We've got an integrator who fits out sea farms, and for one customer's site they want an underwater grasping robot with undulating fins, run from the quay or a small boat on a tether. It has to pick sea urchins, scallops and sea cucumbers off a shallow bottom one at a time, keep several on board and bring them up. Divers do it now, and it's slow and cold. We'd build about two a year. It's a mid-priced professional machine: money can go into seals and drives, but not into tooling.

The catch is up to about 70 mm across, and the hand should lift 1.5 kg, in air too, because they'll test it on the quay. Depth is 30 m in sea water. The site's tether gives us 48 V, at most 1,200 W, plus data on the same line. Keep the robot under 60 kg and inside 1.15 m long, 1.15 m wide and 0.9 m high including its lifting sling, so that it fits their boat's deck and hoist. It must stand by itself ashore. Near the bottom it should creep and hold its attitude without blowing up silt, and the operator needs to see both ahead and down at the hand.

If power goes, it has to float up on its own. If water gets into any housing, the drives must shut off without waiting for the operator. The integrator will change lamps, cameras and propulsion units to suit the site, so those have to come off without opening the main electronics. Fins will get torn on rocks, and mending one should be a quayside job with hand tools.

**Design reasoning**

## What the sea and the catch ask for

At 30 m the pressure is 1,025 × 9.81 × 30 = 0.30 MPa. The hand's worst case is on the quay, with the arm held level: 1.5 kg at 340 mm from the shoulder gives 5.0 N m, and the arm itself adds about 0.8. The supply gives 1,200 / 48 = 25 A for everything. Two robots a year rule out moulds and dies.

## Where everything sits

Two side frames, 560 mm apart between centres, stand on four feet and carry a deck. Foam and the electronics hull lie high, and steel trim weights low, so the robot rights itself. The arm hangs under the deck. In front of it a stereo pair looks down. Behind it a basket hangs between two crossbars, and the waist turns 180° to reach it.

With the shoulder 301 mm above the feet, the straight arm puts its cage centre on the ground √(340² − 301²) = 158 mm ahead of the shoulder. The downward lenses stand over that spot.

Two 50 N thrusters cruise and four upright ones heave. The fins make the small corrections near the bottom, where a jet would lift silt.

| Choice | Taken | Alternative, and why it loses |
|---|---|---|
| Arm motors | All four in a dry base | Elbow and gripper motors at their joints: 0.43 kg at 110 and 208 mm adds 1.3 N m, so the shoulder needs 7.1 against 6.5 rated, before any housing |
| Fin drive | One motor a side, with gears and cranks | A motor for each ray: twelve sealed shafts instead of two, and phase held only by control |
| Side frames | 20 mm HDPE | 6 mm aluminium: about 1 litre and 2.7 kg each, so it sinks; HDPE is lighter than water |
| Main hull | Round tube, 3.2 mm wall | A box with 150 mm flat walls needs about 7.5 mm for 90 MPa |

## Getting torque down a wet arm

Each gearhead is rated 8 N m, and its driver limits it to 10. Keyed Oldham couplings join the motors to shafts with their own bearings, so no gearhead carries side load.

| Joint | Needs, in air | Rated at joint | Path |
|---|---|---|---|
| Waist | 2.9 N m if heeled 30° | 5 | 24:60 spur gears |
| Shoulder | 5.8 | 6.5 | shaft down the hollow waist, 16:24 bevels |
| Elbow | 3.7 | 4.5 | wire rope, 17 to 25 mm radius |
| Gripper | about 2 | 3.5 | wire rope, rack and toothed levers |

Rope friction decides the two rope drives. The elbow's sheaths turn through up to 340°, so at μ = 0.10 the motor gives 4.5 × 17/25 × e^0.59 + 0.5 = 6.0 N m. At μ = 0.15, when worn, it gives 8.0. The gripper's sheaths turn through 385° and need 6.3 N m new but 8.7 worn, which is over the continuous rating.

The shoulder's 8 mm shaft has a cross hole and must be strain-hardened 316; annealed bar would yield at the drivers' limit.

Held by gearing and drivers alone, a loaded arm could sink when the power goes, and on the quay it could catch a hand. So the shoulder and elbow motors carry brakes that close without power, each between motor and encoder. At the gearheads the shoulder needs 5.8 / 1.5 = 3.9 N m and the elbow 3.7 × 17/25 = 2.5; a brake of 0.04 N m on the motor's shaft holds 0.04 × 246 = 9.8. The brakes are 19 mm long, and the base's lid clears the encoders on them by 16 mm in height. Of the 8 A kept for the arm, four 40 W motors take 6.7 and the two 4 W brakes 0.3.

The jaws are two half-egg cages, 118 mm long and 100 wide. Their sloping flanks leave room for a ball of about 84 mm when shut. Each opens 50°.

## A wave from one shaft

Each fin has six rays at 76 mm pitch. An 18:36 gear pair at each of three brackets turns two cranks set 45° apart. At 180 rpm on the drive shaft the rays beat at 1.5 Hz. A 10.5 mm crank on a 29.5 mm rocker swings a ray about ±21°.

If all six rays took their estimated peak of 2.5 N m at once, the shaft would need 6 × 2.5 × 10.5/29.5 / 2 = 2.7 N m; the motor is rated 4. A ray that hits a rock slips on a tolerance ring at 8 to 14 N m, before its blade yields at 29. The skin is cut into five gores a side, so one can be changed alone.

## Keeping 0.30 MPa out

There are five housings: hull, arm base, stereo box and two fin-motor cans. The hull tube is thinnest inside its seals at the O-ring seats, 2.7 mm, where hoop stress is 0.30 × 76.2 / 2.7 = 8.5 MPa. Buckling governs, and even without its caps' support the full wall would stand 2 × 69,000 / 0.91 × (3.175 / 152.4)³ = 1.4 MPa. The stereo box gives a flat wall for two ports 80 mm apart. Its 4.76 mm cover spans 96 mm and sees 0.75 × 0.30 × 96² / 4.76² = 92 MPa, a third of yield.

## Pieces for two robots a year

| Pieces | Material | Process, and what it asks |
|---|---|---|
| Side frames, saddles, clamps | HDPE | routed from plate; flat outlines |
| Crossbars, fin rails | HDPE | sawn, drilled |
| Deck, stereo cover, rays, lifting parts | aluminium 6061-T6 | laser-cut; holes drilled in a jig |
| Tray, lamp feet, clamp strips | aluminium 5052-H32 | laser-cut, bent where needed |
| Tubes, caps, cans, lids | aluminium 6061-T6 | turned, anodised; bearing seats masked |
| Fin brackets, yoke, camera clamp | aluminium 6061-T6 | milled |
| Shafts, crank gears, elbow pulley | stainless steel 316 | turned; gears hobbed |
| Fin pinions; waist gears | phosphor bronze; brass | turned, hobbed |
| Shell, fairing, arm links, cages, basket | PA12 | powder-printed; free curves without a mould |
| Floats | rigid foam | sawn blocks |
| Fin skin | silicone | cut flat |

Thrusters, gear motors, brakes, encoders, cameras, lamps, connectors, seals and bearings are bought.

## Current, plugs and leaks

The thruster controller is held to 14 A and the 24 V converter draws 11, which makes the 25 A. Fourteen plugged cables and the tether's lead leave the hull's front cap; its plugs are reached once a belly fairing, held by four screws, is off. Those of the fins, the cruise thrusters and the rear heave thrusters run aft under the deck in clips.

Every housing has a leak probe. A wet one drops the contactor, which feeds the thrusters and enables the 24 V of fins and arm, directly from the hull's probe or by stopping the computer's heartbeat.

## Building and mending it

Frames, crossbars and deck come first. The arm base is built and closed on the bench, then hung under the deck. Arm and ropes follow, then stereo box, hull, fins, thrusters and lamps, and last fairing, floats and shell. A torn gore comes off with the eight screws of its two clamp strips. Renewing an arm rope means removing the sheath stop and unpinning a capstan.

## Check against the brief

| Target | Verdict |
|---|---|
| 1.15 × 1.15 × 0.9 m | Met: about 1.00 long, 1.02 over level fins, 0.80 to the top of the sling |
| Under 60 kg | Met on an estimate of 48 kg; to be weighed |
| 1.5 kg in the hand, in air | Met at every joint with rated torque; the worn gripper rope allows it only because holding needs about 2 N m, not 3.5: 2 × 17/20 × e^1.01 + 0.5 = 5.2 N m at the motor, of 8 |
| 70 mm catch, several a dive | Catch size met: about 84 mm of room in the cages; the basket holds about 1.8 litres, or four of the largest side by side. That they stay in isn't shown: its open rim drops to 35 mm, half their height, and must be raised or netted over |
| 30 m | To be tested: hull tube and stereo cover have the strength worked out above; the other housings, the seals and the bought lamps need a pressure test |
| 48 V, 1,200 W, data on the same line | Data met by a power-line modem. Power not shown: 14 + 11 = 25 A leaves nothing to spare, and 11 A for 500 W takes a converter of 95% efficiency; its draw must be measured, and the thrusters' 14 A cut by any excess |
| Stands ashore | Met on four feet with the arm folded; hanging straight, it would reach 107 mm below them |
| Views ahead and down | Met: nose camera and stereo pair |
| Floats up without power | To be tested: trimmed in a pool with the steel weights |
| No silt, steady attitude | To be tested |
| Leak stops the drives | To be tested: every probe can drop the contactor |
| Outside units swap without opening the hull | Met: lamps, cameras, thrusters and fin motors plug in at the front cap; but the nose camera and the front heave thrusters come out only with the shell off, and the stereo box only with the side floats off too |
| Torn skin mended on the quay | Met: eight screws |
| Mid-priced | Not costed |

Some weak spots stay open. All fourteen sockets are in use, so an added sensor must take another's place. A ray that has slipped is turned back by hand to its pointer. The waist has no brake, so on a slope a loaded arm can swing when the power goes; before release it needs one, and a driver output for it. The gripper has none either, as it would lock the cages on caught fingers, so a load may drop; the integrator must say whether the quay test allows that. If the power goes while the arm hangs below the feet, the brakes hold it there: ashore the robot must then stay on the hoist, or stand on blocks more than 107 mm high, until the arm has power again and is folded. Whether the boat's crew can work that way is still to be asked. Stainless screws end in aluminium, so four zinc anodes need regular inspection.

design.py (build123d, millimetres) builds the pieces and their assembly, and ends with product, the parts list, where each made piece names the folder of its shop programs. Its other words: bodies: what moves as one, the first standing still; joins: how the copies of a body hold; joints: a tree, each at 0 in the pose drawn; stops: copies that meet at the end of a range; loops: pins that close a linkage; couples: gears, screws, belts and cables; cables: drawn only; order: each copy with the way it comes from, and how far; show: about six seconds of the product at work; slings: cloth or cord fast to two bodies; yearly: how many are made in a year; spec: the ratings, loads, sizes and flows of such a product; drives: what moves each axis; tools: tool points with their payload; tolerances: datums, sizes and fits that matter, by piece. Part 1 of 5:

FILE: design.py
"""Underwater grasping robot with two undulating fins, six thrusters and a rope-driven arm. The nose points to -y."""

import math
from collections import defaultdict, namedtuple
from contextlib import contextmanager
from functools import cache

from build123d import *


# ---------------------------------------------------------------- frame and deck
FRAME_X, FRAME_T, FRAME_H, FRAME_EDGE = 280, 20, 526, 5
FRAME_OUT, FRAME_IN = FRAME_X + FRAME_T / 2, FRAME_X - FRAME_T / 2
FRAME_OUTLINE = [(272, 425), (272, FRAME_H), (330, FRAME_H), (330, 270), (362, 80), (362, 0), (282, 0), (282, 42)]
FRAME_WINDOWS = [[(118, 92), (304, 92), (282, 228), (118, 228)], [(30, 278), (270, 278), (270, 382), (30, 382)]]
FRAME_MIDDLE_WINDOW, FRAME_CORNER = [(-60, 92), (60, 92), (60, 228), (-60, 228)], 12
POST_SCREW_Y, BARREL_Z = (288, 314), 506  # barrel nuts in the posts
BAR_Y, BAR_Z, BAR_W, BAR_H, BAR_SCREW = (0, 230), 54, 44, 30, 11
CLEAT, CLEAT_T = 31.75, 3.175
BAR_HALF, BAR_TOP = FRAME_IN - CLEAT_T, BAR_Z + BAR_H / 2
PLATE = 6.35
EDGE_BREAK = 0.3  # chamfer on the cut edges of deck, stereo cover and clamp strips
DECK_Z, DECK_TOP = FRAME_H, FRAME_H + PLATE
# half of the deck's rim, which follows the shell's from nose to tail: x, y and radius of each corner
DECK_RIM = [(0, -554, 150), (77, -536, 80), (144, -440, 455), (194, -388, 105), (254, -375, 65), (FRAME_OUT, -352, 45),
            (FRAME_OUT, 342, 35), (264, 370, 60), (172, 385, 240), (0, 480, 195)]

# ---------------------------------------------------------------- shell: x, nose y, tail y, top z
SHELL_ROWS = [(0, -548, 450, 682), (28, -545, 448, 681), (56, -538, 442, 677), (80, -525, 433, 671), (99, -503, 423, 664),
              (119, -474, 412, 658), (142, -443, 400, 652), (166, -415, 389, 649), (190, -394, 381, 646), (215, -382, 376, 641),
              (240, -376, 372, 634), (262, -368, 365, 622), (277, -357, 354, 603), (285, -345, 342, 581), (288, -334, 332, 558)]
SHELL_RIM, SHELL_WALL, SHELL_RUN, SHELL_SEAMS = 539, 3, 135, (-225, 112)  # printed in three sections
FIN_BAY_X, FIN_BAY_Y, FIN_BAY_TOP, FLOAT_GAP = 178, (-245, 284), 642, 2
WING_WELLS, SIDE_WELLS = [(244, -335), (210, -342), (244, 335)], [(150, -140), (150, 10), (150, 160), (120, 350)]
RIM_WELLS, VENTS = [(90, -502), (113, -470), (162, -409)], [(50, -290), (50, -190)]
WING_HOLE, WELL_STRETCH = (225, -327), 8
WELL_FLOOR, RIM_WELL_FLOOR = DECK_TOP + 10, DECK_TOP + 25
NOTCH_W, NOTCH_TOP, NOTCH_BACK = 72, 620, 474
# belly fairing: x, front y, depth under the deck
FAIRING_ROWS = [(0, -536, 58), (28, -533, 58), (56, -526, 57), (80, -513, 56), (99, -491, 54), (119, -462, 50), (140, -433, 45),
                (158, -411, 42), (176, -393, 40)]
# its seams, the edge of its keel, the tab at the end of each side, and a row of flood holes each side of the nose: x, depth under the deck
FAIRING_SEAMS, KEEL_X, KEEL_Z, FAIRING_TAB, SEAM_W, SEAM_DEPTH = (-78, 0, 78), 95, -39, -372, 1.2, 0.8
FLOOD_HOLES = [(36, 20), (36, 28), (36, 36), (26, 12)]
FAIRING_REAR, FAIRING_SEAT, FAIRING_SCREWS = -345, 6, [(82, -480), (140, -385)]
# floats of rigid foam: x0, x1, y0, y1, height
SIDE_FLOAT, UNDER_FLOAT, MIDDLE_FLOAT, TAIL_FLOAT = (98, 174, -340, 280, 103), (176, 266, -90, 240, 53), (-72, 72, -98, 8, 113), (-92, 92, 48, 340, 113)
SIDE_FLOAT_BOLTS, UNDER_FLOAT_BOLTS = [(146, -280), (146, 210)], [(192, -55), (192, 210)]
MIDDLE_FLOAT_BOLTS, TAIL_FLOAT_BOLTS = [(-56, -82), (56, -82)], [(0, 88), (0, 260)]
NOSE_FLOAT, NOSE_FLOAT_BOLTS = (80, 136, -416, -341, 83), [(108, -378)]
WING_FLOAT, WING_FLOAT_BOLTS = (178, 246, -314, -250, 83), [(212, -282)]
WEIGHT_L, WEIGHT_W, WEIGHT_H, WEIGHT_X, WEIGHT_PITCH = 80, 38.1, 19.05, (-165, -65, 65, 165), 60  # trim weights

# ---------------------------------------------------------------- fittings
LIFT_X, LIFT_Y, LIFT_W, LIFT_TOP, LIFT_T, LIFT_SCREW = 81, -60, 56, 693, 9.53, 20
SLING_D, SLING_AT = 7, (93, -36)
HEAVE_Y, HEAVE_FRONT_X, HEAVE_REAR_X = 308, 334, 328
ANGLE_Z, ANGLE_UP, ANGLE_OUT, ANGLE_W = 420, 139.7, 69.85, 32
ANGLE_SCREW_Z, HEAVE_SCREW_Z = (440, 486), (472, 500)
CRUISE_X, CRUISE_Y, CRUISE_Z, CRUISE_DUCT = 346, -136, 355, 100
CRUISE_FOOT = [(y, CRUISE_Z + z) for y in (-58, -40) for z in (-22, 22)]
CRUISE_POST = [(0, CRUISE_Z + z) for z in (-22, 22)]
LAMP_AT, LAMP_TILT, LAMP_D, LAMP_L = (218, -232, 258), 32, 50, 102
BAND_T, BAND_W, BAND_R, BAND_EAR, BAND_GRIP = 0.76, 44, 1.5, 34, 0.1
BAND_STRAIGHT = 3
FOOT_T, FOOT_R, FOOT_Y, FOOT_Z, FOOT_SCREWS = 4.76, 6, (-324, -277), (177, 275), [(-305, 215), (-305, 255)]
CAMERA_Y, CAMERA_D, CAMERA_Z, CAMERA_POST = -513, 54, 542, [(-31, 8), (-26, 19)]
SOCKET_AT, SOCKET_BOLTS = (-196, -110), (-7, 7)  # for the tether
CLIP_SEATS, CLIP_DROP, CLIP_FOOT = (13, 22), 10, 3
CABLE_CLIPS = [(145, -110, 0), (145, 30, 0), (145, 190, 0), (259, -211, 132)]  # under the deck: x, y, and the way its seats lie
BASKET_AT, BASKET_SIZE, BASKET_FLOOR, BASKET_MESH, BASKET_BEAD = (-22, 115), (210, 182), 28, 10, (1.4, 3.5)

# ---------------------------------------------------------------- pressure housings
TUBE_D, TUBE_WALL, SEAT_D, SEAT_L = 152.4, 3.175, 147, 30
MOUTH_D, MOUTH_L, SEAL_LEAD = 149, 9, 15  # wider than the O-rings, so that they pass the screw holes untouched; the lead-in's angle
CAP_FLANGE, CAP_FLOOR, CAP_SPIGOT, CAP_GROOVES, CAP_SCREW_Z = 7, 3, 28, (14, 21), 5
PRY_D, PRY_Z, PRY_ANGLE = 6, -2, 15
HULL_Y, HULL_L, HULL_Z = -375, 255, 585
SADDLE_Y, SADDLE_X, SADDLE_SCREW, HULL_WINDOW = (-320, -215), 95, 88, 70
TRAY_T, TRAY_W, TRAY_L, TRAY_R, TRAY_NECK, TRAY_SCREWS = 4.76, 118, 200, 6, 76, [(x, 19) for x in (-30, -10, 10, 30)]
BOARD_SIZE, BOARD_HOLE, BOARD_AT, BOARD_LIFT = (100, 62), 4, 62, 5
BOARD_PLUGS = {"supply": (-28, 24), "computer": (0, 24), "coil": (28, 24), "left lamp": (-28, -24), "leak probe": (0, -24), "right lamp": (28, -24)}
LEAK_PROBE, PROBE_H = (0, -56), 4
# bought modules on the tray: place across and along, length, width, height, upper (1) or lower (-1) side
MODULES = {"Embedded computer": (0, 150, 90, 96, 32, 1), "Thruster controller": (0, 80, 84, 76, 28, -1), "Fuse block": (-27, 139, 48, 30, 22, -1),
           "Contactor": (33, 139, 36, 30, 28, -1), "Junction block": (21, 180, 60, 26, 16, -1), "Tether modem": (-39, 180, 24, 36, 20, -1)}
CONVERTER_SIZE = (70, 76, 28)  # on the rear cap, which the sea cools
NOSE_L, PLUG_OUT, NOSE_THREAD = 15, 30, 12  # M12 x 1 subsea connectors in M10 holes
ANODE_D, ANODE_H, ANODE_SEAT, DECK_ANODE, STEREO_ANODE_X = 40, 10, 3.5, (70, 78), -80
STEREO_W, STEREO_H, STEREO_D, STEREO_R, STEREO_WALL, STEREO_BACK = 316, 120, 46, 22, 12, 8
STEREO_Y, STEREO_Z, STEREO_COVER, STEREO_SCREW_EDGE = -193, 444, 4.76, 4.5
SEAL_CORD, SEAL_INSET, SEAL_W, SEAL_DEPTH = 2, 9.3, 2.8, 1.5
STEREO_BASE, STEREO_POST_X, PORT_GLASS, LENS_D, LENS_GAP = 40, 120, 1, 12, 1

# ---------------------------------------------------------------- fin drives; x is measured outward
UNIT_Y, RAY_Y, RAIL_X, RAIL_Y, RAIL_T = (-180, -28, 124), 38, (206, 290), (-236, 220), 20
RAIL_TOP = DECK_TOP + RAIL_T
RAIL_FIXED_HOLE, RAIL_FREE_HOLE, RAIL_PLAY = 10.1, 14, 0.3  # the rail is located at the middle bracket, and grows and shrinks freely under the others
RAIL_FACED = RAIL_T - RAIL_PLAY
DRIVE, PIVOT = (270, 624), (270, 583)
FIN_MODULE, FIN_PINION, FIN_GEAR = 1.5, 18, 36  # gearing
FIN_CENTRES = FIN_MODULE * (FIN_PINION + FIN_GEAR) / 2
CRANK = (DRIVE[0] - math.sqrt(FIN_CENTRES**2 - 4**2), DRIVE[1] - 4)
BRACKET_X, BRACKET_TOP, BRACKET_T, BRACKET_SCREWS = (208, 292), 640, 15.875, (222, 274)
CRANK_R, LINK_L, LINK_T, TAIL_L, TAIL_ANGLE, WAVE_STEP = 10.5, 45, 4.76, 29.5, 193, 45
HUB_Y, HUB_L, WHEEL_W, CROSS_PIN, CRANK_HUB = 9.2, 8, 10, 4, 15
WHEEL_Y = HUB_Y + HUB_L + WHEEL_W
RAY_L, RAY_T, RAY_SCREWS, STRIP_T = 242, 7.94, (60, 118, 176, 232), 1.52
ROCKER_T, ROCKER_HUB, ROCKER_END, RING_BORE, RING_D, RING_W = 8, 24, 10, 20, 22, 7.5  # each ray sits on a tolerance ring on its rocker
SKIN_T, SKIN_SPAN, SKIN_LAP, SKIN_FOLD, SKIN_SQUEEZE = 1, (45, 240), 6, 2.5, 0.2
SKIN_TWIST = 17  # each gore is cut full enough for this angle between its two rays, which never part by more than 16.2
FLAP_W, FLAP_DROOP = (5, 47), 65
FIN_POSE = {"left": -70, "right": 63}  # angle of each front crank
CAN_Y, CAN_D, CAN_BORE, CAN_L, CAN_BACK, CAN_LID, CAN_SPIGOT, CAN_SCREW_R = 215, 120, 102, 54, 10, 8, 7, 55.5
MOTOR_BRACKET_T, MOTOR_BRACKET_SCREWS, CAN_MOUNT_R, FIN_MOTOR_R, CAN_GLAND_R = 12.7, (254, 278), 22, 40, 41
CAN_VENT_ANGLE, FIN_MOTOR_PILOT, FIN_MOTOR_PILOT_L = 32, 36, 3
CLUTCH_Y, CLUTCH_L, CLUTCH_HUB, CLUTCH_PINS, CLUTCH_SEAT, CLUTCH_TORQUE = 156, 40, 24, (7, 33), 17, 4.5  # it slips at this many N m if the gears jam
DRIVE_Y, STUB_Y = (UNIT_Y[0] - 10, CLUTCH_Y + CLUTCH_SEAT - 1), (CLUTCH_Y + CLUTCH_L - CLUTCH_SEAT + 1, CAN_Y + 25)
STUB_PIN_Y = CAN_Y + 10

# ---------------------------------------------------------------- arm
ARM_Y, SHOULDER_Z, UPPER_L, FORE_L = -15, 301, 110, 98
WAIST_POSE, SHOULDER_POSE, ELBOW_POSE, JAW_POSE, JAW_OPEN, ELBOW_RANGE = 0, 3, 64, 34, 50, 135
WAIST_STOPS, ELBOW_STOP = (-95, 185), -5  # 5 degrees past the working range
STOP_PIN_R, STOP_PIN_D, STOP_PIN_ANGLE, PIN_SEAT = 23, 6, 45, 7.5  # the waist's stop pins stall its motor
BASE_Z, BASE_TURN = 382, 60  # lower end of the base tube; its floor is turned so that the sheaths leave toward the middle of the waist's range
BASE_L = DECK_Z - CAP_FLANGE - BASE_Z
BASE_FLOOR, BOSS_D, BOSS_Z = 6, 42, 353
FLOOR_TOP, FLOOR_UNDER = BASE_Z + BASE_FLOOR, BASE_Z - CAP_FLANGE
CROWN_D, CROWN_WALL, CROWN_TOP, CROWN_T = 124, 3, 616, 8  # the base's lid rises through the deck, over the motors
LOW_BEARING_Z = BOSS_Z + 5.5
WAIST_MODULE, WAIST_PINION, WAIST_GEAR, GEAR_Z = 1, 24, 60, 394
MOTOR_R = WAIST_MODULE * (WAIST_PINION + WAIST_GEAR) / 2
MOTOR_ANGLES = {"waist": 0, "elbow": 145, "gripper": 215}
Bearing = namedtuple("Bearing", "name bore d width ring")
CAPSTAN_BEARING, SMALL_BEARING, END_PLAY = Bearing("Capstan bearing", 12, 24, 6, 15.8), Bearing("Small bearing", 10, 19, 5, 12.9), 0.2  # 6901, 6800
PILLAR_D, PILLAR_L, PILLAR_SPIGOT, PILLAR_SEAT, PILLAR_R, PILLAR_ANGLES = 14, 21, 9, 2.2, 40, (70, 180, 290)
SPACER_L, SPACER_R, SPACER_ANGLES, DRIVER_AT = 40, 51, (50, 180, 310), (2, 42)
BEARING_PLATE_Z = FLOOR_TOP + PILLAR_L
MOTOR_PLATE_Z, MOTOR_PLATE_T = BEARING_PLATE_Z + PLATE + SPACER_L, 4.76
MOTOR_Z = MOTOR_PLATE_Z + MOTOR_PLATE_T
MOTOR_D, GEARHEAD_L, MOTOR_L, MOTOR_SHAFT, ENCODER_D, ENCODER_L, ENCODER_SCREW_R = 32, 55, 97, 21, 30, 16, 11
BRAKE_L, BRAKED = 19, ("shoulder", "elbow")  # these would sink under load when the power goes
SHAFT_TOP, COUPLING_D, COUPLING_L, COUPLING_SEAT = 431, 26, 36, 14
Key = namedtuple("Key", "shaft w length sunk")
SHAFT_KEY, MOTOR_KEY = Key(10, 3, 12, 1.8), Key(8, 2, 14, 1.2)  # DIN 6885 A
ROPE_Z, CAPSTAN_R, CAPSTAN_PIN, PULLEY_R, PULLEY_X, STOP_X = 366, 17, 4, 25, -24, -61.5
ADJUSTER_THREAD, ADJUSTER_OUT = 14, 4.7
ROPE_D, ROPE_GROOVE, ROPE_FLANGE, ROPE_BALL, ROPE_STAGGER, SHEATH_D = 1.6, 1.9, 2.5, 4.8, 2.5, 4.5
POCKET_D, POCKET_PAST = ROPE_BALL + 0.2, 1.3  # a ball's pocket is drilled this far past its centre
CAPSTAN_FLANGE, KEYHOLE_SLIT, SLIT_PAST = 3, 3.2, 0.5  # each rope's end is hooked into a keyhole in a face of its capstan
YOKE_W, YOKE_GAP, YOKE_TOP, YOKE_PLATE, YOKE_SPIGOT, ARM_R = 52, 38, 329, 6, 5, 18
YOKE_SCREWS = [(x, y) for x in (-14, 14) for y in (-11, 11)]
UPPER_W, UPPER_GAP, FORE_W, FORE_T = 37, 27, 24.6, 26
BEVEL_MODULE, BEVEL_PINION, BEVEL_WHEEL, BEVEL_PIN, BEVEL_SCREW_R, BEVEL_SINK = 1.25, 16, 24, 19, 9.5, 0.5
ELBOW_AXLE, ELBOW_PIN = 10, 4
JAW_MODULE, JAW_TEETH, JAW_X, JAW_T, CAGE_ROOT, JAW_BOLTS = 2.5, 16, 27, 14, 82, [(1, 65), (1, 75)]
JAW_R = JAW_MODULE * JAW_TEETH / 2
RACK_POST, POST_D, RACK_TAIL, ROPE_Y, SHEAVE_R, SHEAVE_W, SHEAVE_AXLE = -42, 10, 11, 21, 12, 5, 12
CAGE_R, CAGE_L, CAGE_WIDEST, CAGE_DEPTH, CAGE_SLOPE, CAGE_BAR, CAGE_WALL = 50, 118, 44, 60, 25, 3, 5
CAGE_RING_X, CAGE_RING_RADII, CAGE_RING_FLARE = 47.5, (41, 24.5), 40  # the oval bar round the cage's back

PITCH = {3: 0.5, 4: 0.7, 5: 0.8, 6: 1, 10: 1.5, 12: 1, 20: 2.5}
CENTRE_DEPTH, WASHER_T, PIN_PRESS, SEAT_LEAD, GLAND_THREAD, PENETRATOR_NECK = 2.2, 1.6, 0.02, 0.3, 10, 17
CLEARANCE = {3: 3.4, 4: 4.5, 5: 5.5, 6: 6.6}
X, Y, Z = Vector(1, 0, 0), Vector(0, 1, 0), Vector(0, 0, 1)
ON_BASE = (Align.CENTER, Align.CENTER, Align.MIN)


# ================================================================ features that many pieces share
Bore = namedtuple("Bore", "at along d depth tap tap_depth sink ream blind", defaults=(0, 0, 0, False, False))


def clear(at, along, m, depth, sunk=False):
    """Clearance hole for a screw, countersunk for ISO 10642 if sunk."""
    return Bore(Vector(at), Vector(along), CLEARANCE[m], depth, sink=round(2.24 * m + 0.1, 1) * sunk)


def tapped(at, along, m, depth, blind=True):
    return Bore(Vector(at), Vector(along), round(m - PITCH[m], 1), depth + 2 * PITCH[m] * blind, m, depth, blind=blind)


def drilled(at, along, d, depth, ream=False, blind=False):
    return Bore(Vector(at), Vector(along), d, depth, ream=ream, blind=blind)


def bored(at, along, d, depth):
    """A flat-bottomed seat, with a lead-in."""
    return Bore(Vector(at), Vector(along), d, depth, sink=d + 2 * SEAT_LEAD)


def pilot(h):
    """The drill's diameter: under size where a reamer follows."""
    return h.d if not h.ream else round(h.d - (0.2 if h.d <= 6 else 0.3 if h.d <= 13 else 0.5), 1)


def drill(holes):
    """Takes the holes out of the part that is being built; threads stand at their major diameter."""
    cuts = []
    for h in holes:
        r, mouth = pilot(h) / 2, (h.tap or h.d) / 2
        side = [(h.sink / 2, -1), (h.sink / 2, 0), (mouth, h.sink / 2 - mouth)] if h.sink else [(mouth, -0.01)]
        side += [(mouth, h.tap_depth), (r, h.tap_depth)] * bool(h.blind and h.tap)
        side += [(mouth, h.depth)] * (h.blind and h.ream)
        side += [(r, h.depth), (0, h.depth + 0.6 * r)] if h.blind else [(mouth, h.depth), (0, h.depth)]
        section = Face(Wire.make_polygon([(a, 0, b) for a, b in [(0, side[0][1]), *side]]))
        cuts.append(Plane(h.at, z_dir=h.along) * Solid.revolve(section, 360, Axis.Z))
    add(cuts, mode=Mode.SUBTRACT)


def polar(r, angle, z=0.0):
    return Vector(r * math.cos(math.radians(angle)), r * math.sin(math.radians(angle)), z)


def ring(r, count, z=0.0, first=0.0):
    return [polar(r, first + 360 * k / count, z) for k in range(count)]


def both(points):
    """Each point and its twin across x = 0."""
    return [(s * p[0], *p[1:]) for s in (-1, 1) for p in points]


def outline(points, radius=0.0):
    face = Face(Wire.make_polygon([(*p, 0) for p in points]))
    face = face if face.normal_at().Z > 0 else Face(Wire.make_polygon([(*p, 0) for p in points[::-1]]))
    return face.fillet_2d(radius, face.vertices()) if radius else face


def window(x0, x1, y0, y1, radius=0.0):
    return outline([(x0, y0), (x1, y0), (x1, y1), (x0, y1)], radius)


def block(x0, x1, y0, y1, z0, z1):
    return Solid.make_box(x1 - x0, y1 - y0, z1 - z0, Plane((x0, y0, z0)))


def rod(d, at, along, length):
    return Solid.make_cylinder(d / 2, length, Plane(at, z_dir=along))


def steps(start, *runs, edge=0.4):
    """One side of a turned piece as (r, z), from z = start through runs of (diameter, end z). A negative edge: the side is a bore."""
    points = []
    for k, (d, end) in enumerate(runs):
        proud = lambda j: not 0 <= j < len(runs) or (d - runs[j][0]) * math.copysign(1, edge) > 2.5 * abs(edge)
        r, c = d / 2, abs(edge)
        points += [(r - edge, start), (r, start + c)] if proud(k - 1) and d else [(r, start)]
        points += [(r, end - c), (r - edge, end)] if proud(k + 1) and d else [(r, end)]
        start = end
    return points


def bores(start, *runs, edge=0.4):
    return steps(start, *runs, edge=-edge)


def turn(outside, inside=None):
    """Revolves a profile about Z in the part that is being built."""
    inside = inside or [(0, outside[0][1]), (0, outside[-1][1])]
    revolve(Face(Wire.make_polygon([(r, 0, z) for r, z in outside + inside[::-1]])), Axis.Z)


def turned(profile, holes=(), centre=0):
    """centre: the end (1 or -1 along Z) that keeps a 60 degree centre hole."""
    with BuildPart() as piece:
        turn(*profile)
        if centre:
            mouth = Plane((0, 0, profile[0][-(centre > 0)][1]), z_dir=-Z * centre)
            add(Solid.make_cone(CENTRE_DEPTH * math.tan(math.radians(30)), 0, CENTRE_DEPTH, mouth), mode=Mode.SUBTRACT)
        if holes:
            drill(holes)
    return piece.part


def plate(sketch, thickness, holes=(), centred=False, edge=0.0):
    with BuildPart() as piece:
        extrude(sketch, thickness / (1 + centred), dir=Z, both=centred)
        if edge:
            chamfer(piece.faces().filter_by(Plane.XY).edges(), edge)
        if holes:
            drill(holes)
    return piece.part


def flank(module, teeth, backlash):
    """One involute flank as (radius, half angle), from the root to the tip."""
    pitch, pressure = module * teeth / 2, math.radians(20)
    base, root = pitch * math.cos(pressure), pitch - 1.25 * module
    inv = lambda a: math.tan(a) - a
    half = lambda r: math.degrees((math.pi * module / 2 - backlash) / (2 * pitch) + inv(pressure) - inv(math.acos(min(base / r, 1))))
    low = max(base, root + 0.4 * module)
    radii = [low + (pitch + module - low) * k / 4 for k in range(5)]
    return [(root, half(root) + math.degrees(0.2 * module / root)), (root + 0.25 * module, half(root + 0.25 * module)), *((r, half(r)) for r in radii)]


def gear_face(module, teeth, backlash=0.1):
    """A spur gear with a tooth on +X."""
    side, edges = flank(module, teeth, backlash), []
    for k in range(teeth):
        up, down = ([polar(r, 360 * k / teeth + way * a) for r, a in side] for way in (-1, 1))
        edges += [Edge.make_line(*up[:2]), Edge.make_spline(up[1:]), Edge.make_line(up[-1], down[-1]), Edge.make_spline(down[:0:-1]),
                  Edge.make_line(down[1], down[0]), Edge.make_line(down[0], polar(side[0][0], 360 * (k + 1) / teeth - side[0][1]))]
    return Face(Wire(edges))


Bend = namedtuple("Bend", "start angle radius")


def k_factor(radius, t):
    return 0.38 if radius <= t else 0.43 if radius <= 3 * t else 0.5


def allowance(angle, radius, t):
    return math.radians(abs(angle)) * (radius + k_factor(radius, t) * t)


def fold(flat, t, bends):
    """Adds the flat blank, folded across X at each bend, to the part that is being built. What lies before the first bend stays."""
    def between(a, b):
        return (flat & window(a, b, -500, 500)).faces()

    solids, place, x = [], Location(), flat.bounding_box().min.X - 1
    for start, angle, radius in bends:
        solids += [place * Solid.extrude(f, Z * t) for f in between(x, start)]
        x = start + allowance(angle, radius, t)
        height = t + radius if angle > 0 else -radius
        swing = lambda at: Pos(start, 0, height) * Rot(0, -angle * (at - start) / (x - start), 0) * Pos(-at, 0, -height)
        marks = sorted({start, x, *(round(v.X, 6) for v in flat.vertices() if start + 0.01 < v.X < x - 0.01)})
        for a, b in zip(marks, marks[1:]):
            for f in between(a + 0.01, b - 0.01):
                y0, y1 = f.bounding_box().min.Y, f.bounding_box().max.Y
                cut = swing(a) * Face(Wire.make_polygon([(a, y0, 0), (a, y1, 0), (a, y1, t), (a, y0, t)]))
                solids.append(place * Solid.revolve(cut, abs(angle) * (b - a) / (x - start), Axis((start, 0, height), -Y if angle > 0 else Y)))
        place = place * swing(x)
    add(solids + [place * Solid.extrude(f, Z * t) for f in between(x, x + 1000)])


# ================================================================ frame
FRAME_FACE_HOLES = [
    *[clear((y + s * BAR_SCREW, BAR_Z, FRAME_T), -Z, 6, FRAME_T) for y in BAR_Y for s in (-1, 1)],
    *[clear((s * HEAVE_Y, z, FRAME_T), -Z, 6, FRAME_T) for s in (-1, 1) for z in ANGLE_SCREW_Z],
    *[clear((*p, FRAME_T), -Z, 6, FRAME_T) for p in CRUISE_POST],
    *[clear((*p, FRAME_T), -Z, 5, FRAME_T) for p in FOOT_SCREWS],
    *[drilled((s * y, BARREL_Z, FRAME_T), -Z, 10.1, FRAME_T) for s in (-1, 1) for y in POST_SCREW_Y]]
FRAME_EDGE_HOLES = [drilled((s * y, FRAME_H, FRAME_T / 2), -Y, CLEARANCE[6], 32, blind=True) for s in (-1, 1) for y in POST_SCREW_Y]


def side_frame_sketch():
    with BuildSketch() as sketch:
        add(outline(FRAME_OUTLINE + [(-y, z) for y, z in FRAME_OUTLINE[::-1]], 8))
        add([outline(w, FRAME_CORNER) for w in [FRAME_MIDDLE_WINDOW, *FRAME_WINDOWS, *([(-y, z) for y, z in w] for w in FRAME_WINDOWS)]], mode=Mode.SUBTRACT)
    return sketch.face()


def make_side_frame():
    """X runs aft, Y up."""
    with BuildPart() as piece:
        extrude(side_frame_sketch(), FRAME_T, dir=Z)
        fillet(piece.edges().group_by(Axis.Z)[0] + piece.edges().group_by(Axis.Z)[-1], FRAME_EDGE)
        drill(FRAME_FACE_HOLES + FRAME_EDGE_HOLES)
    return piece.part


CLEAT_SCREW = BAR_HALF - 20
WEIGHT_SCREWS = [x + s * WEIGHT_PITCH / 2 for x in WEIGHT_X for s in (-1, 1)]
CROSSBAR_HOLES = [
    *[tapped((s * BAR_HALF, y, 0), -X * s, 6, 19) for s in (-1, 1) for y in (-BAR_SCREW, BAR_SCREW)],
    *[tapped((x, 0, BAR_H / 2), -Z, 5, 15) for x in (-CLEAT_SCREW, BASKET_AT[0], CLEAT_SCREW)],
    *[tapped((x, 0, -BAR_H / 2), Z, 6, 18) for x in WEIGHT_SCREWS]]


def make_crossbar():
    with BuildPart() as piece:
        with BuildSketch(Plane.YZ):
            RectangleRounded(BAR_W, BAR_H, 6)
        extrude(amount=BAR_HALF, both=True)
        drill(CROSSBAR_HOLES)
    return piece.part


def angle_bar(w, h, t, length, holes):
    """A length of angle along Z, with its heel on the axis and its legs along +X and +Y."""
    return plate(outline([(0, 0), (w, 0), (w, t), (t, t), (t, h), (0, h)]), length, holes, centred=True)


CLEAT_HOLES = [clear((FRAME_IN - CLEAT_SCREW, 0, 0), Y, 5, CLEAT_T), *[clear((0, CLEAT_T + BAR_H / 2, z), X, 6, CLEAT_T) for z in (-BAR_SCREW, BAR_SCREW)]]


def make_cleat():
    return angle_bar(CLEAT, CLEAT, CLEAT_T, BAR_W, CLEAT_HOLES)


HEAVE_BRACKET_HOLES = [*[tapped((0, z - ANGLE_Z, 0), X, 6, PLATE, False) for z in ANGLE_SCREW_Z],
                       *[clear((0, z - ANGLE_Z, 0), X, 4, PLATE, True) for z in HEAVE_SCREW_Z], clear((ANGLE_OUT - 10, 0, 0), Y, 6, PLATE)]


def make_heave_bracket():
    return angle_bar(ANGLE_OUT, ANGLE_UP, PLATE, ANGLE_W, HEAVE_BRACKET_HOLES)


CRUISE_PLATE_HOLES = [*[tapped((y, z - CRUISE_Z, PLATE), -Z, 6, PLATE, False) for y, z in CRUISE_POST],
                      *[clear((y, z - CRUISE_Z, PLATE), -Z, 4, PLATE) for y, z in CRUISE_FOOT]]


def make_cruise_plate():
    with BuildSketch() as sketch:
        add(window(-68, 22, -32, 32, 5))
        add(window(-58, -22, -10, 10, 5), mode=Mode.SUBTRACT)
    return plate(sketch.sketch, PLATE, CRUISE_PLATE_HOLES)


LIFT_LEG_SCREWS = both([(LIFT_X, LIFT_Y + s * LIFT_SCREW) for s in (-1, 1)])
BASE_SCREW_R = 70
BASE_SCREWS = [(p.X, p.Y + ARM_Y) for p in ring(BASE_SCREW_R, 6, first=30)]
FIN_SCREWS = both([(x, y) for y in UNIT_Y for x in BRACKET_SCREWS] + [(x, CAN_Y - MOTOR_BRACKET_T / 2) for x in MOTOR_BRACKET_SCREWS])
STEREO_POSTS = both([(STEREO_POST_X, STEREO_Y + STEREO_D / 2)])
SADDLE_SCREWS = both([(SADDLE_SCREW - 4, y) for y in SADDLE_Y])
SOCKET_SCREWS = [(SOCKET_AT[0], SOCKET_AT[1] + y) for y in SOCKET_BOLTS]
DECK_HOLES = [
    *[clear((*p, PLATE), -Z, 6, PLATE, True) for p in both([(FRAME_X, s * y) for s in (-1, 1) for y in POST_SCREW_Y])],
    *[clear((*p, PLATE), -Z, 5, PLATE, True) for p in BASE_SCREWS + STEREO_POSTS],
    *[clear((*p, PLATE), -Z, 4, PLATE, True) for p in SOCKET_SCREWS],
    *[clear((*p, PLATE), -Z, 5, PLATE) for p in LIFT_LEG_SCREWS + SADDLE_SCREWS + FIN_SCREWS],
    *[clear((x, y + CAMERA_Y, PLATE), -Z, 4, PLATE) for x, y in CAMERA_POST],
    *[tapped((*p, PLATE), -Z, 5, PLATE, False) for p in both(WING_WELLS + SIDE_WELLS + SIDE_FLOAT_BOLTS + UNDER_FLOAT_BOLTS + NOSE_FLOAT_BOLTS + WING_FLOAT_BOLTS) + MIDDLE_FLOAT_BOLTS + TAIL_FLOAT_BOLTS],
    *[tapped((*p, PLATE), -Z, 4, PLATE, False) for p in both(RIM_WELLS + FAIRING_SCREWS + [DECK_ANODE] + [clip[:2] for clip in CABLE_CLIPS])],
    *[drilled((*p, PLATE), -Z, 10, PLATE, True) for p in both([SLING_AT])]]
# lightening windows on each side
DECK_WINDOWS = [(100, 134, -345, -190), (106, 134, -145, 60), (20, 134, 104, 268), (20, 100, 300, 400), (166, 202, -316, -250), (222, 270, -316, -250),
                (212, 268, -160, -48), (212, 268, -8, 104), (140, 225, 240, 352)]


def deck_sketch():
    corners = DECK_RIM + [(-x, y, r) for x, y, r in DECK_RIM[-2:0:-1]]
    with BuildSketch() as sketch:
        add(outline([corner[:2] for corner in corners]))
        for x, y, radius in corners:
            fillet(sketch.vertices().sort_by_distance((x, y, 0))[0], radius)
        add(window(-HULL_WINDOW, HULL_WINDOW, -472, -104, 12), mode=Mode.SUBTRACT)
        add([window(s * a, s * b, c, d, 10) for s in (-1, 1) for a, b, c, d in DECK_WINDOWS], mode=Mode.SUBTRACT)
        with Locations((0, ARM_Y)):
            Circle(CROWN_D / 2 + 0.5, mode=Mode.SUBTRACT)
    return sketch.face()


def make_deck():
    """Rim and windows are chamfered on both faces, for hands and cables."""
    return plate(deck_sketch(), PLATE, DECK_HOLES, edge=EDGE_BREAK)


LIFT_H = LIFT_TOP - DECK_TOP
LIFT_LEG_HOLES = [tapped((s * LIFT_SCREW, y, LIFT_T / 2), way, 5, 12) for s in (-1, 1) for y, way in ((0, Y), (LIFT_H, -Y))]
LIFT_PLATE_HOLES = [*[clear((x, y - LIFT_Y, PLATE), -Z, 5, PLATE, True) for x, y in LIFT_LEG_SCREWS], tapped((0, 0, PLATE), -Z, 10, PLATE, False)]


def make_lifting_leg():
    with BuildSketch() as sketch:
        add(window(-LIFT_W / 2, LIFT_W / 2, 0, LIFT_H))
        add([window(-13, 13, a, b, 6) for a, b in ((20, 100), (112, LIFT_H - 9))], mode=Mode.SUBTRACT)
    return plate(sketch.sketch, LIFT_T, LIFT_LEG_HOLES)


def make_lifting_plate():
    """The taut sling lies in a notch at each end, so the vehicle hangs from here, high over its centre of mass, and nearly level."""
    x, y = SLING_AT[0], SLING_AT[1] - LIFT_Y
    with BuildSketch() as sketch:
        add(window(-x - 2, x + 2, -LIFT_W / 2 - 2, y + 11, 4))
        add([window(s * 28, s * 68, -16, 16, 6) for s in (-1, 1)], mode=Mode.SUBTRACT)
        with Locations(both([(x + 5, y)])):
            SlotCenterToCenter(10, SLING_D + 1.5, mode=Mode.SUBTRACT)
    return plate(sketch.sketch, PLATE, LIFT_PLATE_HOLES)


WEIGHT_HOLES = [clear((s * WEIGHT_PITCH / 2, 0, WEIGHT_H / 2), -Z, 6, WEIGHT_H) for s in (-1, 1)]


def make_trim_weight():
    return plate(window(-WEIGHT_L / 2, WEIGHT_L / 2, -WEIGHT_W / 2, WEIGHT_W / 2), WEIGHT_H, WEIGHT_HOLES, centred=True)


def float_centre(size):
    return Vector((size[0] + size[1]) / 2, (size[2] + size[3]) / 2, 0)


def float_holes(size, bolts, wells=(), well=25):
    top = Z * size[4] / 2 - float_centre(size)
    return [drilled(top + p, -Z, 11, size[4]) for p in bolts] + [drilled(top + p, -Z, well, size[4]) for p in wells]


FLOATS = {"Side float": (SIDE_FLOAT, float_holes(SIDE_FLOAT, SIDE_FLOAT_BOLTS, SIDE_WELLS[:3])),
          "Middle float": (MIDDLE_FLOAT, float_holes(MIDDLE_FLOAT, MIDDLE_FLOAT_BOLTS)), "Nose float": (NOSE_FLOAT, float_holes(NOSE_FLOAT, NOSE_FLOAT_BOLTS)),
          "Tail float": (TAIL_FLOAT, float_holes(TAIL_FLOAT, TAIL_FLOAT_BOLTS)), "Wing float": (WING_FLOAT, float_holes(WING_FLOAT, WING_FLOAT_BOLTS)),
          "Under float": (UNDER_FLOAT, float_holes(UNDER_FLOAT, UNDER_FLOAT_BOLTS, [(x, y) for x, y in FIN_SCREWS if UNDER_FLOAT[0] < x < UNDER_FLOAT[1] and y > UNDER_FLOAT[2]], 12))}


def foam_block(name):
    (x0, x1, y0, y1, height), holes = FLOATS[name]
    with BuildPart() as piece:
        Box(x1 - x0, y1 - y0, height)
        drill(holes)
    return piece.part


def make_side_float():
    return foam_block("Side float")


CROWN_POCKET = drilled(Vector(0, ARM_Y, -MIDDLE_FLOAT[4] / 2) - float_centre(MIDDLE_FLOAT), Z, CROWN_D + 2 * FLOAT_GAP, math.ceil(CROWN_TOP - DECK_TOP) + FLOAT_GAP)


def make_middle_float():
    """Hollowed from below for the lid of the arm's base."""
    with BuildPart() as piece:
        add(foam_block("Middle float"))
        drill([CROWN_POCKET])
    return piece.part


def make_nose_float():
    return foam_block("Nose float")


def make_wing_float():
    return foam_block("Wing float")


def make_tail_float():
    return foam_block("Tail float")


def make_under_float():
    return foam_block("Under float")


# ================================================================ shell and fairing; the shell's z = 0 is the top of the deck
def hump(x, front, rear, base, top, run, fullness):
    """A section at x: it rises from base at the front, over the run, to a level top, and falls the same way at the rear."""
    corner = [(1 - math.cos(a) ** (2 / fullness), math.sin(a) ** (2 / fullness)) for a in map(math.radians, (0, 6, 18, 36, 55, 72, 84))]
    corner += [(1.1, 1), (1.6, 1)]
    points = [(x, front + run * u, base + (top - base) * w) for u, w in corner] + [(x, (front + rear) / 2, top)]
    points += [(x, rear - run * u, base + (top - base) * w) for u, w in corner[::-1]]
    marks = [0, 0.16, 0.37, 0.63, 0.91, 1.2, 1.44, 1.72, 2.2]
    return Wire([Edge.make_spline(points, parameters=[*marks, 3.6, *(7.2 - m for m in marks[::-1])]), Edge.make_line(points[-1], points[0])])


@cache
def shell_body(wall=0.0):
    """The shell's outer body, or the room that a wall of this thickness leaves in it."""
    rim, sections = SHELL_RIM - DECK_TOP, []
    for k, (x, front, rear, top) in enumerate(SHELL_ROWS):
        a, b = SHELL_ROWS[abs(k - 1)], SHELL_ROWS[min(k + 1, len(SHELL_ROWS) - 1)]
        slope = math.atan2(a[3] - b[3], b[0] - a[0]) if k else 0
        inset = [wall * max(1, math.cos(lean) ** -1 - math.tan(lean) * math.sin(slope)) for lean in (math.atan2(abs(b[c] - a[c]), b[0] - a[0] or 1) for c in (1, 2))]
        sections.append((x - wall * math.sin(slope), front + inset[0], rear - inset[1], rim - bool(wall), top - DECK_TOP - wall * math.cos(slope), SHELL_RUN - wall, 2.6))
    loft = Solid.make_loft([hump(*s) for s in [(-s[0], *s[1:]) for s in sections[:0:-1]] + sections])
    bay = block(FIN_BAY_X - wall, 400, FIN_BAY_Y[0] - wall, FIN_BAY_Y[1] + wall, -10, 200)
    return loft.cut(bay, bay.mirror(Plane.YZ))


def shell_well(p, d, z):
    """The two in each front wing are drawn out toward the nose."""
    if p not in both(WING_WELLS[:2]):
        return rod(d, (*p, z), Z, 200)
    return Solid.extrude(Pos(*p, z) * window(-d / 2, d / 2, -d / 2 - WELL_STRETCH, d / 2, d / 2 - 0.5), Z * 200)


@cache
def whole_shell():
    """Hollow, with a well down to the deck at each screw, and a bonding flange each side of the seams.
    In the fin bays its wall and flanges end above the side floats, whose flanks show there."""
    floor, rim_floor = WELL_FLOOR - DECK_TOP, RIM_WELL_FLOOR - DECK_TOP
    wells = [(p, 30, floor) for p in both(WING_WELLS)] + [(p, 19, floor) for p in both(SIDE_WELLS)] + [(p, 10, rim_floor) for p in both(RIM_WELLS)]
    notch = lambda wall: extrude(Plane.XZ.offset(NOTCH_BACK - wall) * Pos(0, NOTCH_TOP - DECK_TOP - 60) * window(-NOTCH_W / 2 - wall, NOTCH_W / 2 + wall, -70, 60 + wall, 30 + wall), 100, dir=-Y)
    niche, niche_wall = notch(0), notch(SHELL_WALL)
    bay = block(FIN_BAY_X - 12, FIN_BAY_X + 1, *FIN_BAY_Y, -10, FIN_BAY_TOP - DECK_TOP)
    with BuildPart() as room:
        add(shell_body(SHELL_WALL))
        add([block(-300, 300, y - 3, y + 3, -10, 200) - shell_body(SHELL_WALL + 5) for y in SHELL_SEAMS], mode=Mode.SUBTRACT)
        add([shell_well(p, d + 4.4, -5) for p, d, z in wells] + [niche_wall], mode=Mode.SUBTRACT)
    with BuildPart() as piece:
        add(shell_body())
        add(room.part, mode=Mode.SUBTRACT)
        add([bay, bay.mirror(Plane.YZ)], mode=Mode.SUBTRACT)
        add([rod(9 if d < 12 else 16, (*p, 0), Z, floor - 1) for p, d, z in wells])
        add([shell_well(*well) for well in wells], mode=Mode.SUBTRACT)
        drill([drilled((*p, z), -Z, 5 if d < 12 else 6.6, z) for p, d, z in wells])  # oversize, as a long print shrinks unevenly
        add([rod(22, (*p, 100), Z, 100) for p in both(VENTS)] + [rod(5, (*p, 60), Z, 100) for p in both([WING_HOLE])], mode=Mode.SUBTRACT)
        add([niche, block(-5, 5, -NOTCH_BACK - 1, 10 - NOTCH_BACK, 0, 22)], mode=Mode.SUBTRACT)
        extrude(Pos(0, LIFT_Y, 60) * window(-104, 104, -LIFT_W / 2 - 10, LIFT_W / 2 + 10, 12), 150, dir=Z, mode=Mode.SUBTRACT)
    return piece.part


def shell_section(y0, y1):
    with BuildPart() as piece:
        add(whole_shell())
        add(block(-300, 300, y0, y1, -10, 200), mode=Mode.INTERSECT)
    return piece.part


def make_nose_shell():
    return shell_section(-600, SHELL_SEAMS[0])


def make_middle_shell():
    return shell_section(*SHELL_SEAMS)


def make_tail_shell():
    return shell_section(SHELL_SEAMS[1], 600)


@cache
def fairing_body(wall=0.0):
    rows = [(x - wall * (x == FAIRING_ROWS[-1][0]), front + 1.4 * wall, -200 - 2 * wall, wall, wall - depth, 60 - wall, 3) for x, front, depth in FAIRING_ROWS]
    return Solid.make_loft([hump(*r) for r in [(-r[0], *r[1:]) for r in rows[:0:-1]] + rows])


def make_belly_fairing():
    """Covers the cables that leave the hull, and is the hatch to its plugs and vent; open at the rear. z = 0 is the underside of the deck."""
    with BuildPart() as piece:
        add(fairing_body())
        add(fairing_body(SHELL_WALL).cut(*[rod(13, (*p, -80), Z, 90) for p in both(FAIRING_SCREWS)]), mode=Mode.SUBTRACT)
        add(block(-200, 200, FAIRING_REAR, 0, -100, 10), mode=Mode.SUBTRACT)
        seams = [block(x - SEAM_W / 2, x + SEAM_W / 2, -560, FAIRING_REAR + 1, -70, 1) for x in FAIRING_SEAMS] + [block(-KEEL_X, KEEL_X, -560, -440, KEEL_Z - SEAM_W, KEEL_Z)]
        seams += [block(s * 170 - 10, s * 170 + 10, FAIRING_TAB - SEAM_W, FAIRING_TAB, -70, 1) for s in (-1, 1)]
        add([seam - fairing_body(SEAM_DEPTH) for seam in seams] + [rod(3, (x, -545, -z), Y, 30) for x, z in both(FLOOD_HOLES)], mode=Mode.SUBTRACT)
        add([rod(8.5, (*p, -FAIRING_SEAT), -Z, 80) for p in both(FAIRING_SCREWS)], mode=Mode.SUBTRACT)
        drill([clear((*p, 0), -Z, 4, FAIRING_SEAT) for p in both(FAIRING_SCREWS)] + [drilled((0, y, -70), Z, 5, 30) for y in (-500, -420)])
    return piece.part


def make_basket():
    """A mesh tray that hangs between the crossbars; its beaded rim rises toward the side from which the arm swings in."""
    (a, b), wall, lug = BASKET_SIZE, 2.4, BAR_TOP - BASKET_FLOOR
    rim = Plane((0, 0, 60), z_dir=(-0.2, -0.12, 1))
    plan, bulge = (window(-a / 2 - out, a / 2 + out, -b / 2 - out, b / 2 + out, 80 + out) for out in (0, BASKET_BEAD[0]))
    bead = Solid.extrude((bulge - plan).face(), Z * 110).split(rim.offset(-BASKET_BEAD[1]), Keep.TOP)
    with BuildPart() as piece:
        extrude(plan, 110, dir=Z)
        fillet(piece.edges().group_by(Axis.Z)[0], 14)
        offset(amount=-wall, openings=piece.faces().sort_by(Axis.Z)[-1])
        add(bead)
        split(bisect_by=rim, keep=Keep.BOTTOM)
        edge, count, holes = plan.outer_wire(), 64, []
        for k in range(count):
            p, t = edge.position_at(k / count), edge.tangent_at(k / count)
            for z in range(19, 100, BASKET_MESH):
                if rim.to_local_coords(p + Z * z).Z < -8 and not (abs(p.X) < 19 and abs(z - lug - 2) < 8):
                    holes.append(Plane(p + Z * z, x_dir=t, z_dir=Z) * block(-3.8, 3.8, -6, 6, -3.8, 3.8))
        floor = [(x, y) for x in range(-90, 91, 15) for y in range(-75, 76, 15) if math.hypot(x / (a / 2 - 23), y / (b / 2 - 23)) <= 1]
        add(holes + [block(x - 6, x + 6, y - 6, y + 6, -1, 5) for x, y in floor], mode=Mode.SUBTRACT)
        extrude([Pos(0, 0, lug) * window(-13, 13, s * (b / 2 - 1), s * (BASKET_AT[1] + 10), 1) for s in (-1, 1)], 4, dir=Z)
        drill([clear((0, s * BASKET_AT[1], lug + 4), -Z, 5, 4) for s in (-1, 1)])
    return piece.part


# ================================================================ lamps and nose camera
def band_layout():
    """Ear, knee, a short straight, the roll round the lamp, and the same again: the bends, and where the second ear begins."""
    seat = LAMP_D / 2 - BAND_GRIP
    reach, rise = seat + BAND_T + BAND_R, FOOT_T / 2 + BAND_T + BAND_R
    straight = BAND_STRAIGHT
    angle = math.degrees(math.acos(rise / math.hypot(reach, straight)) - math.atan2(straight, reach))
    root = math.sqrt(reach**2 + straight**2 - rise**2)
    knee, arc = allowance(angle, BAND_R, BAND_T), allowance(2 * angle, seat, BAND_T)
    bends = [Bend(-root, angle, BAND_R), Bend(-root + knee + straight, -2 * angle, seat), Bend(-root + knee + 2 * straight + arc, angle, BAND_R)]
    return bends, bends[2].start + knee, root


def lamp_band_flat():
    bends, end, root = band_layout()
    with BuildSketch() as flat:
        add(window(-BAND_EAR - 6, end + BAND_EAR - root + 6, -BAND_W / 2, BAND_W / 2, 9))
        add([window(bends[1].start - 0.5, bends[2].start - BAND_STRAIGHT + 0.5, y - 2, y + 2) for y in (-15, -5, 5, 15)], mode=Mode.SUBTRACT)
        with Locations((-BAND_EAR, 0), (end + BAND_EAR - root, 0)):
            Circle(CLEARANCE[4] / 2, mode=Mode.SUBTRACT)
    return flat.face()


def make_lamp_band():
    """Half of a lamp's clamp; the lamp lies along Y, half the foot's thickness under the ears."""
    with BuildPart() as piece:
        fold(lamp_band_flat(), BAND_T, band_layout()[0])
    return piece.part


LAMP_BOLT = (LAMP_AT[0] + BAND_EAR * math.cos(math.radians(LAMP_TILT)), LAMP_AT[2] - BAND_EAR * math.sin(math.radians(LAMP_TILT)))
FOOT_BEND = Bend(-FOOT_T / 2 - FOOT_R, 90, FOOT_R)
FOOT_HOLES = [clear((FOOT_T / 2, 0, FRAME_IN - LAMP_BOLT[0]), -X, 4, FOOT_T)]

def lamp_foot_flat(hand):
    """X runs aft from the lamp's bolt, Y up (hand = 1) or down."""
    tab = FOOT_BEND.start + allowance(90, FOOT_R, FOOT_T) + FRAME_IN - LAMP_BOLT[0] - FOOT_R - FOOT_T
    local = lambda y, z: (y - LAMP_AT[1], hand * (z - LAMP_BOLT[1]))
    (x0, y0), (x1, y1) = local(FOOT_Y[0], FOOT_Z[0]), local(FOOT_Y[1], FOOT_Z[1])
    with BuildSketch() as flat:
        add(outline([(x0, y0), (x1, y0), (x1, -14 * hand), (tab + 2, -14 * hand), (tab + 8, -6 * hand), (tab + 5, 4 * hand), (tab - 8, 26 * hand),
                     (x1, 26 * hand), (x1, y1), (x0, y1)], 2))
        with Locations([local(*p) for p in FOOT_SCREWS]):
            Circle(CLEARANCE[5] / 2, mode=Mode.SUBTRACT)
    return flat.face()


def lamp_foot(hand):
    with BuildPart() as piece:
        fold(lamp_foot_flat(hand), FOOT_T, [FOOT_BEND])
        drill(FOOT_HOLES)
    return piece.part


def make_left_lamp_foot():
    return lamp_foot(1)


def make_right_lamp_foot():
    return lamp_foot(-1)


CLAMP_RING, CLAMP_H = 25, 44
CAMERA_CLAMP_HOLES = [*[tapped((*p, 0), Z, 4, 9) for p in CAMERA_POST],
                      tapped((0, CAMERA_D / 2 + 7, CLAMP_H - 9), -Y, 4, 8, False)]


def make_camera_clamp():
    """A ring round the nose camera, on a post at its left."""
    post = Face(Wire.make_polygon([(*p, 0) for p in CAMERA_POST], close=False).offset_2d(4.4))
    with BuildPart() as piece:
        with BuildSketch(Plane.XY.offset(CLAMP_RING)) as sketch:
            Circle(CAMERA_D / 2 + 3.5)
            add(post)
            with Locations((0, CAMERA_D / 2 - 5)):
                Circle(12)
            fillet([v for v in sketch.vertices() if abs(math.hypot(v.X, v.Y) - CAMERA_D / 2 - 3.5) < 0.01 and v.X < 15], 6)
            Circle(CAMERA_D / 2 + 0.05, mode=Mode.SUBTRACT)
        extrude(amount=CLAMP_H - CLAMP_RING)
        extrude(post, CLAMP_RING, dir=Z)
        drill(CAMERA_CLAMP_HOLES)
    return piece.part


# ================================================================ hull and stereo housing
def tube_profile(length):
    """Each end has a wide mouth for the screws, then a lead-in to the seat of the cap's O-rings."""
    mouth, seat, raw = MOUTH_D / 2, SEAT_D / 2, TUBE_D / 2 - TUBE_WALL
    lead = round((mouth - seat) / math.tan(math.radians(SEAL_LEAD)), 1)
    end = [(mouth + 0.3, 0), (mouth, 0.3), (mouth, MOUTH_L), (seat, MOUTH_L + lead), (seat, SEAT_L), (raw, SEAT_L + 1)]
    return [(TUBE_D / 2, 0), (TUBE_D / 2, length)], end + [(r, length - z) for r, z in end[::-1]]


def radial(z, count=6, first=0):
    return [(p + Z * z, -p.normalized()) for p in ring(TUBE_D / 2, count, first=first)]


def tube_holes(length):
    return [clear(at, way, 4, 4) for z in (CAP_SCREW_Z, length - CAP_SCREW_Z) for at, way in radial(z)]


def make_hull_tube():
    return turned(tube_profile(HULL_L), tube_holes(HULL_L))


def make_base_tube():
    return turned(tube_profile(BASE_L), tube_holes(BASE_L))


COLLAR_D, SPIGOT_D, GROOVE_D, GROOVE_W = MOUTH_D - 0.1, SEAT_D - 0.1, SEAT_D - 5.6, 4.6
CAP_RUNS = [(TUBE_D, 0), (COLLAR_D, MOUTH_L - 0.5), *[run for z in CAP_GROOVES for run in ((SPIGOT_D, z), (GROOVE_D, z + GROOVE_W))], (SPIGOT_D, CAP_SPIGOT)]
CAP_DISH = [(124, 10), (133, CAP_SPIGOT)]
CAP_PROFILE = steps(-CAP_FLANGE, *CAP_RUNS), bores(-CAP_FLANGE, (0, CAP_FLOOR), *CAP_DISH)
# Two notches in the flange open toward the tube's end: a screwdriver turned in each lifts the cap off its O-rings.
CAP_HOLES = [*[tapped(at + way * (TUBE_D - COLLAR_D) / 2, way, 4, 7.5) for at, way in radial(CAP_SCREW_Z)],
             *[drilled(at, way, PRY_D, PRY_D, blind=True) for at, way in radial(PRY_Z, 2, PRY_ANGLE)]]
CAP_T = CAP_FLANGE + CAP_FLOOR
GLAND_R, INNER_GLANDS, HULL_VENT = 50, {"inner": (21, -15), "camera": (0, 32)}, (0, -26)
TETHER_GLAND, STEREO_SOCKET = both([INNER_GLANDS["inner"]])[::-1]
HULL_SOCKETS = [(p.X, p.Y) for p in ring(GLAND_R, 12, first=15)] + [STEREO_SOCKET, INNER_GLANDS["camera"]]
FRONT_CAP_HOLES = [*CAP_HOLES, *[tapped((*p, -CAP_FLANGE), Z, 10, CAP_T, False) for p in [*HULL_SOCKETS, HULL_VENT]],
                   drilled((*TETHER_GLAND, -CAP_FLANGE), Z, 10.2, CAP_T), *[tapped((*p, CAP_FLOOR), -Z, 4, 6.4) for p in TRAY_SCREWS]]


def module_ears(length, width):
    return both([(length / 2 + 4, y) for y in ((-width / 4, width / 4) if width > 60 else (0,))])


CONVERTER_TAPS = [tapped((*p, CAP_FLOOR), -Z, 3, 5.8) for p in module_ears(*CONVERTER_SIZE[:2])]
REAR_CAP_HOLES = [*CAP_HOLES, *CONVERTER_TAPS, tapped((0, 0, -CAP_FLANGE), Z, 4, 5.5)]


def make_front_cap():
    """With the sockets, and the vent plug through which the hull is vacuum-tested; all are reached once the belly fairing is off."""
    return turned(CAP_PROFILE, FRONT_CAP_HOLES)


def make_rear_cap():
    """The converter's heat sink; the hull's anode sits on its outside."""
    return turned(CAP_PROFILE, REAR_CAP_HOLES)


SADDLE_GAP = 0.5  # each half stops short of the middle, so that the screws squeeze the tube
SADDLE_DECK = DECK_TOP - HULL_Z
SADDLE_HOLES = [*[tapped((s * SADDLE_SCREW, -SADDLE_GAP, FRAME_T / 2), -Y, 5, 16) for s in (-1, 1)],
                *[tapped((s * (SADDLE_SCREW - 4), SADDLE_DECK, FRAME_T / 2), Y, 5, 16) for s in (-1, 1)]]
CLAMP_EAR = 15
HULL_CLAMP_HOLES = [clear((s * SADDLE_SCREW, SADDLE_GAP + CLAMP_EAR, FRAME_T / 2), -Y, 5, CLAMP_EAR) for s in (-1, 1)]


def make_hull_saddle():
    """Stands on the deck and dips through its window."""
    half = [(SADDLE_X, -SADDLE_GAP), (SADDLE_X, SADDLE_DECK), (HULL_WINDOW - 6, SADDLE_DECK), (HULL_WINDOW - 6, -74), (30, -87)]
    with BuildSketch() as sketch:
        add(outline(half + [(-x, y) for x, y in half[::-1]]))
        fillet([v for v in sketch.vertices() if v.Y < -1], 5)
        Circle(TUBE_D / 2, mode=Mode.SUBTRACT)
    return plate(sketch.sketch, FRAME_T, SADDLE_HOLES)


def make_hull_clamp():
    half = [(SADDLE_X, SADDLE_GAP), (SADDLE_X, SADDLE_GAP + CLAMP_EAR)]
    with BuildSketch() as sketch:
        with Locations((0, 4)):
            Circle(TUBE_D / 2 + 4)
        add(outline(half + [(-x, y) for x, y in half[::-1]]))
        add(window(-100, 100, -100, SADDLE_GAP), mode=Mode.SUBTRACT)
        fillet([v for v in sketch.vertices() if v.Y > 1], 3.5)
        Circle(TUBE_D / 2, mode=Mode.SUBTRACT)
    return plate(sketch.sketch, FRAME_T, HULL_CLAMP_HOLES)


# The tray lies in the hull's middle plane: X runs toward the front cap, where a flange turns up against the cap's floor
# and gives it the heat of the thruster controller and the computer. Flange, modules and converter are bedded in heat-sink paste.
TRAY_BEND = Bend(-TRAY_R - TRAY_T, 90, TRAY_R)
BOARD_SCREWS = [(u * (BOARD_SIZE[0] / 2 - BOARD_HOLE), v * (BOARD_SIZE[1] / 2 - BOARD_HOLE)) for u in (-1, 1) for v in (-1, 1)]


def module_sockets(length, width, height):
    """A row along the front edge of the top."""
    count = min(length // 12, 7)
    return [Vector(11.5 * (k - (count - 1) / 2), 5 - width / 2, height - 5) for k in range(count)]


def module_screws(name):
    across, along, length, width = MODULES[name][:4]
    return [(across + x, along + y) for x, y in module_ears(length, width)]


TRAY_TAPS = [(u, v + BOARD_AT) for u, v in BOARD_SCREWS] + [p for name in MODULES for p in module_screws(name)]
TRAY_HOLES = [*[tapped((-v, u, TRAY_T), -Z, 3, TRAY_T, False) for u, v in TRAY_TAPS], *[clear((-TRAY_T, u, w), X, 4, TRAY_T) for u, w in TRAY_SCREWS]]


def tray_flat():
    top = TRAY_BEND.start + allowance(90, TRAY_R, TRAY_T) + 17
    half = [(-TRAY_L, TRAY_W / 2), (-24, TRAY_W / 2), (-24, TRAY_NECK / 2), (top, TRAY_NECK / 2)]
    return outline(half + [(x, -y) for x, y in half[::-1]], 3)


def make_tray():
    with BuildPart() as piece:
        fold(tray_flat(), TRAY_T, [TRAY_BEND])
        drill(TRAY_HOLES)
    return piece.part


def make_supervisor_board():
    return plate(window(-BOARD_SIZE[0] / 2, BOARD_SIZE[0] / 2, -BOARD_SIZE[1] / 2, BOARD_SIZE[1] / 2), 1.6, [drilled((*p, 1.6), -Z, 3.2, 1.6) for p in BOARD_SCREWS])


# The stereo housing opens toward +Z, which faces the nose; Y is up.
STEREO_SCREWS = [((k - 3.5) * 37.5, s * (STEREO_H / 2 - STEREO_SCREW_EDGE)) for k in range(8) for s in (-1, 1)] + both([(STEREO_W / 2 - STEREO_SCREW_EDGE, s * 20) for s in (-1, 1)])
STEREO_FLOOR, PORT_Z = STEREO_BACK - STEREO_D, -21
STEREO_MODULES = {"Stereo camera": (0, -30, 120, 28, 32), "Vision computer": (0, 16, 150, 56, 24), "Inertial unit": (112, 26, 30, 26, 16)}
STEREO_MODULE_SCREWS = [(x + s * (length / 2 + 4), y) for x, y, length, *_ in STEREO_MODULES.values() for s in (-1, 1)]
STEREO_FACE_HOLES = [tapped((*p, 0), -Z, 3, 8) for p in STEREO_SCREWS]
STEREO_FLOOR_HOLES = [tapped((*p, STEREO_FLOOR), -Z, 3, 4.5) for p in STEREO_MODULE_SCREWS]
STEREO_GLAND, STEREO_VENT, STEREO_PROBE = (STEREO_W / 2, -28, -22), (STEREO_W / 2, 0, -22), (-110, STEREO_WALL - STEREO_H / 2, -20)
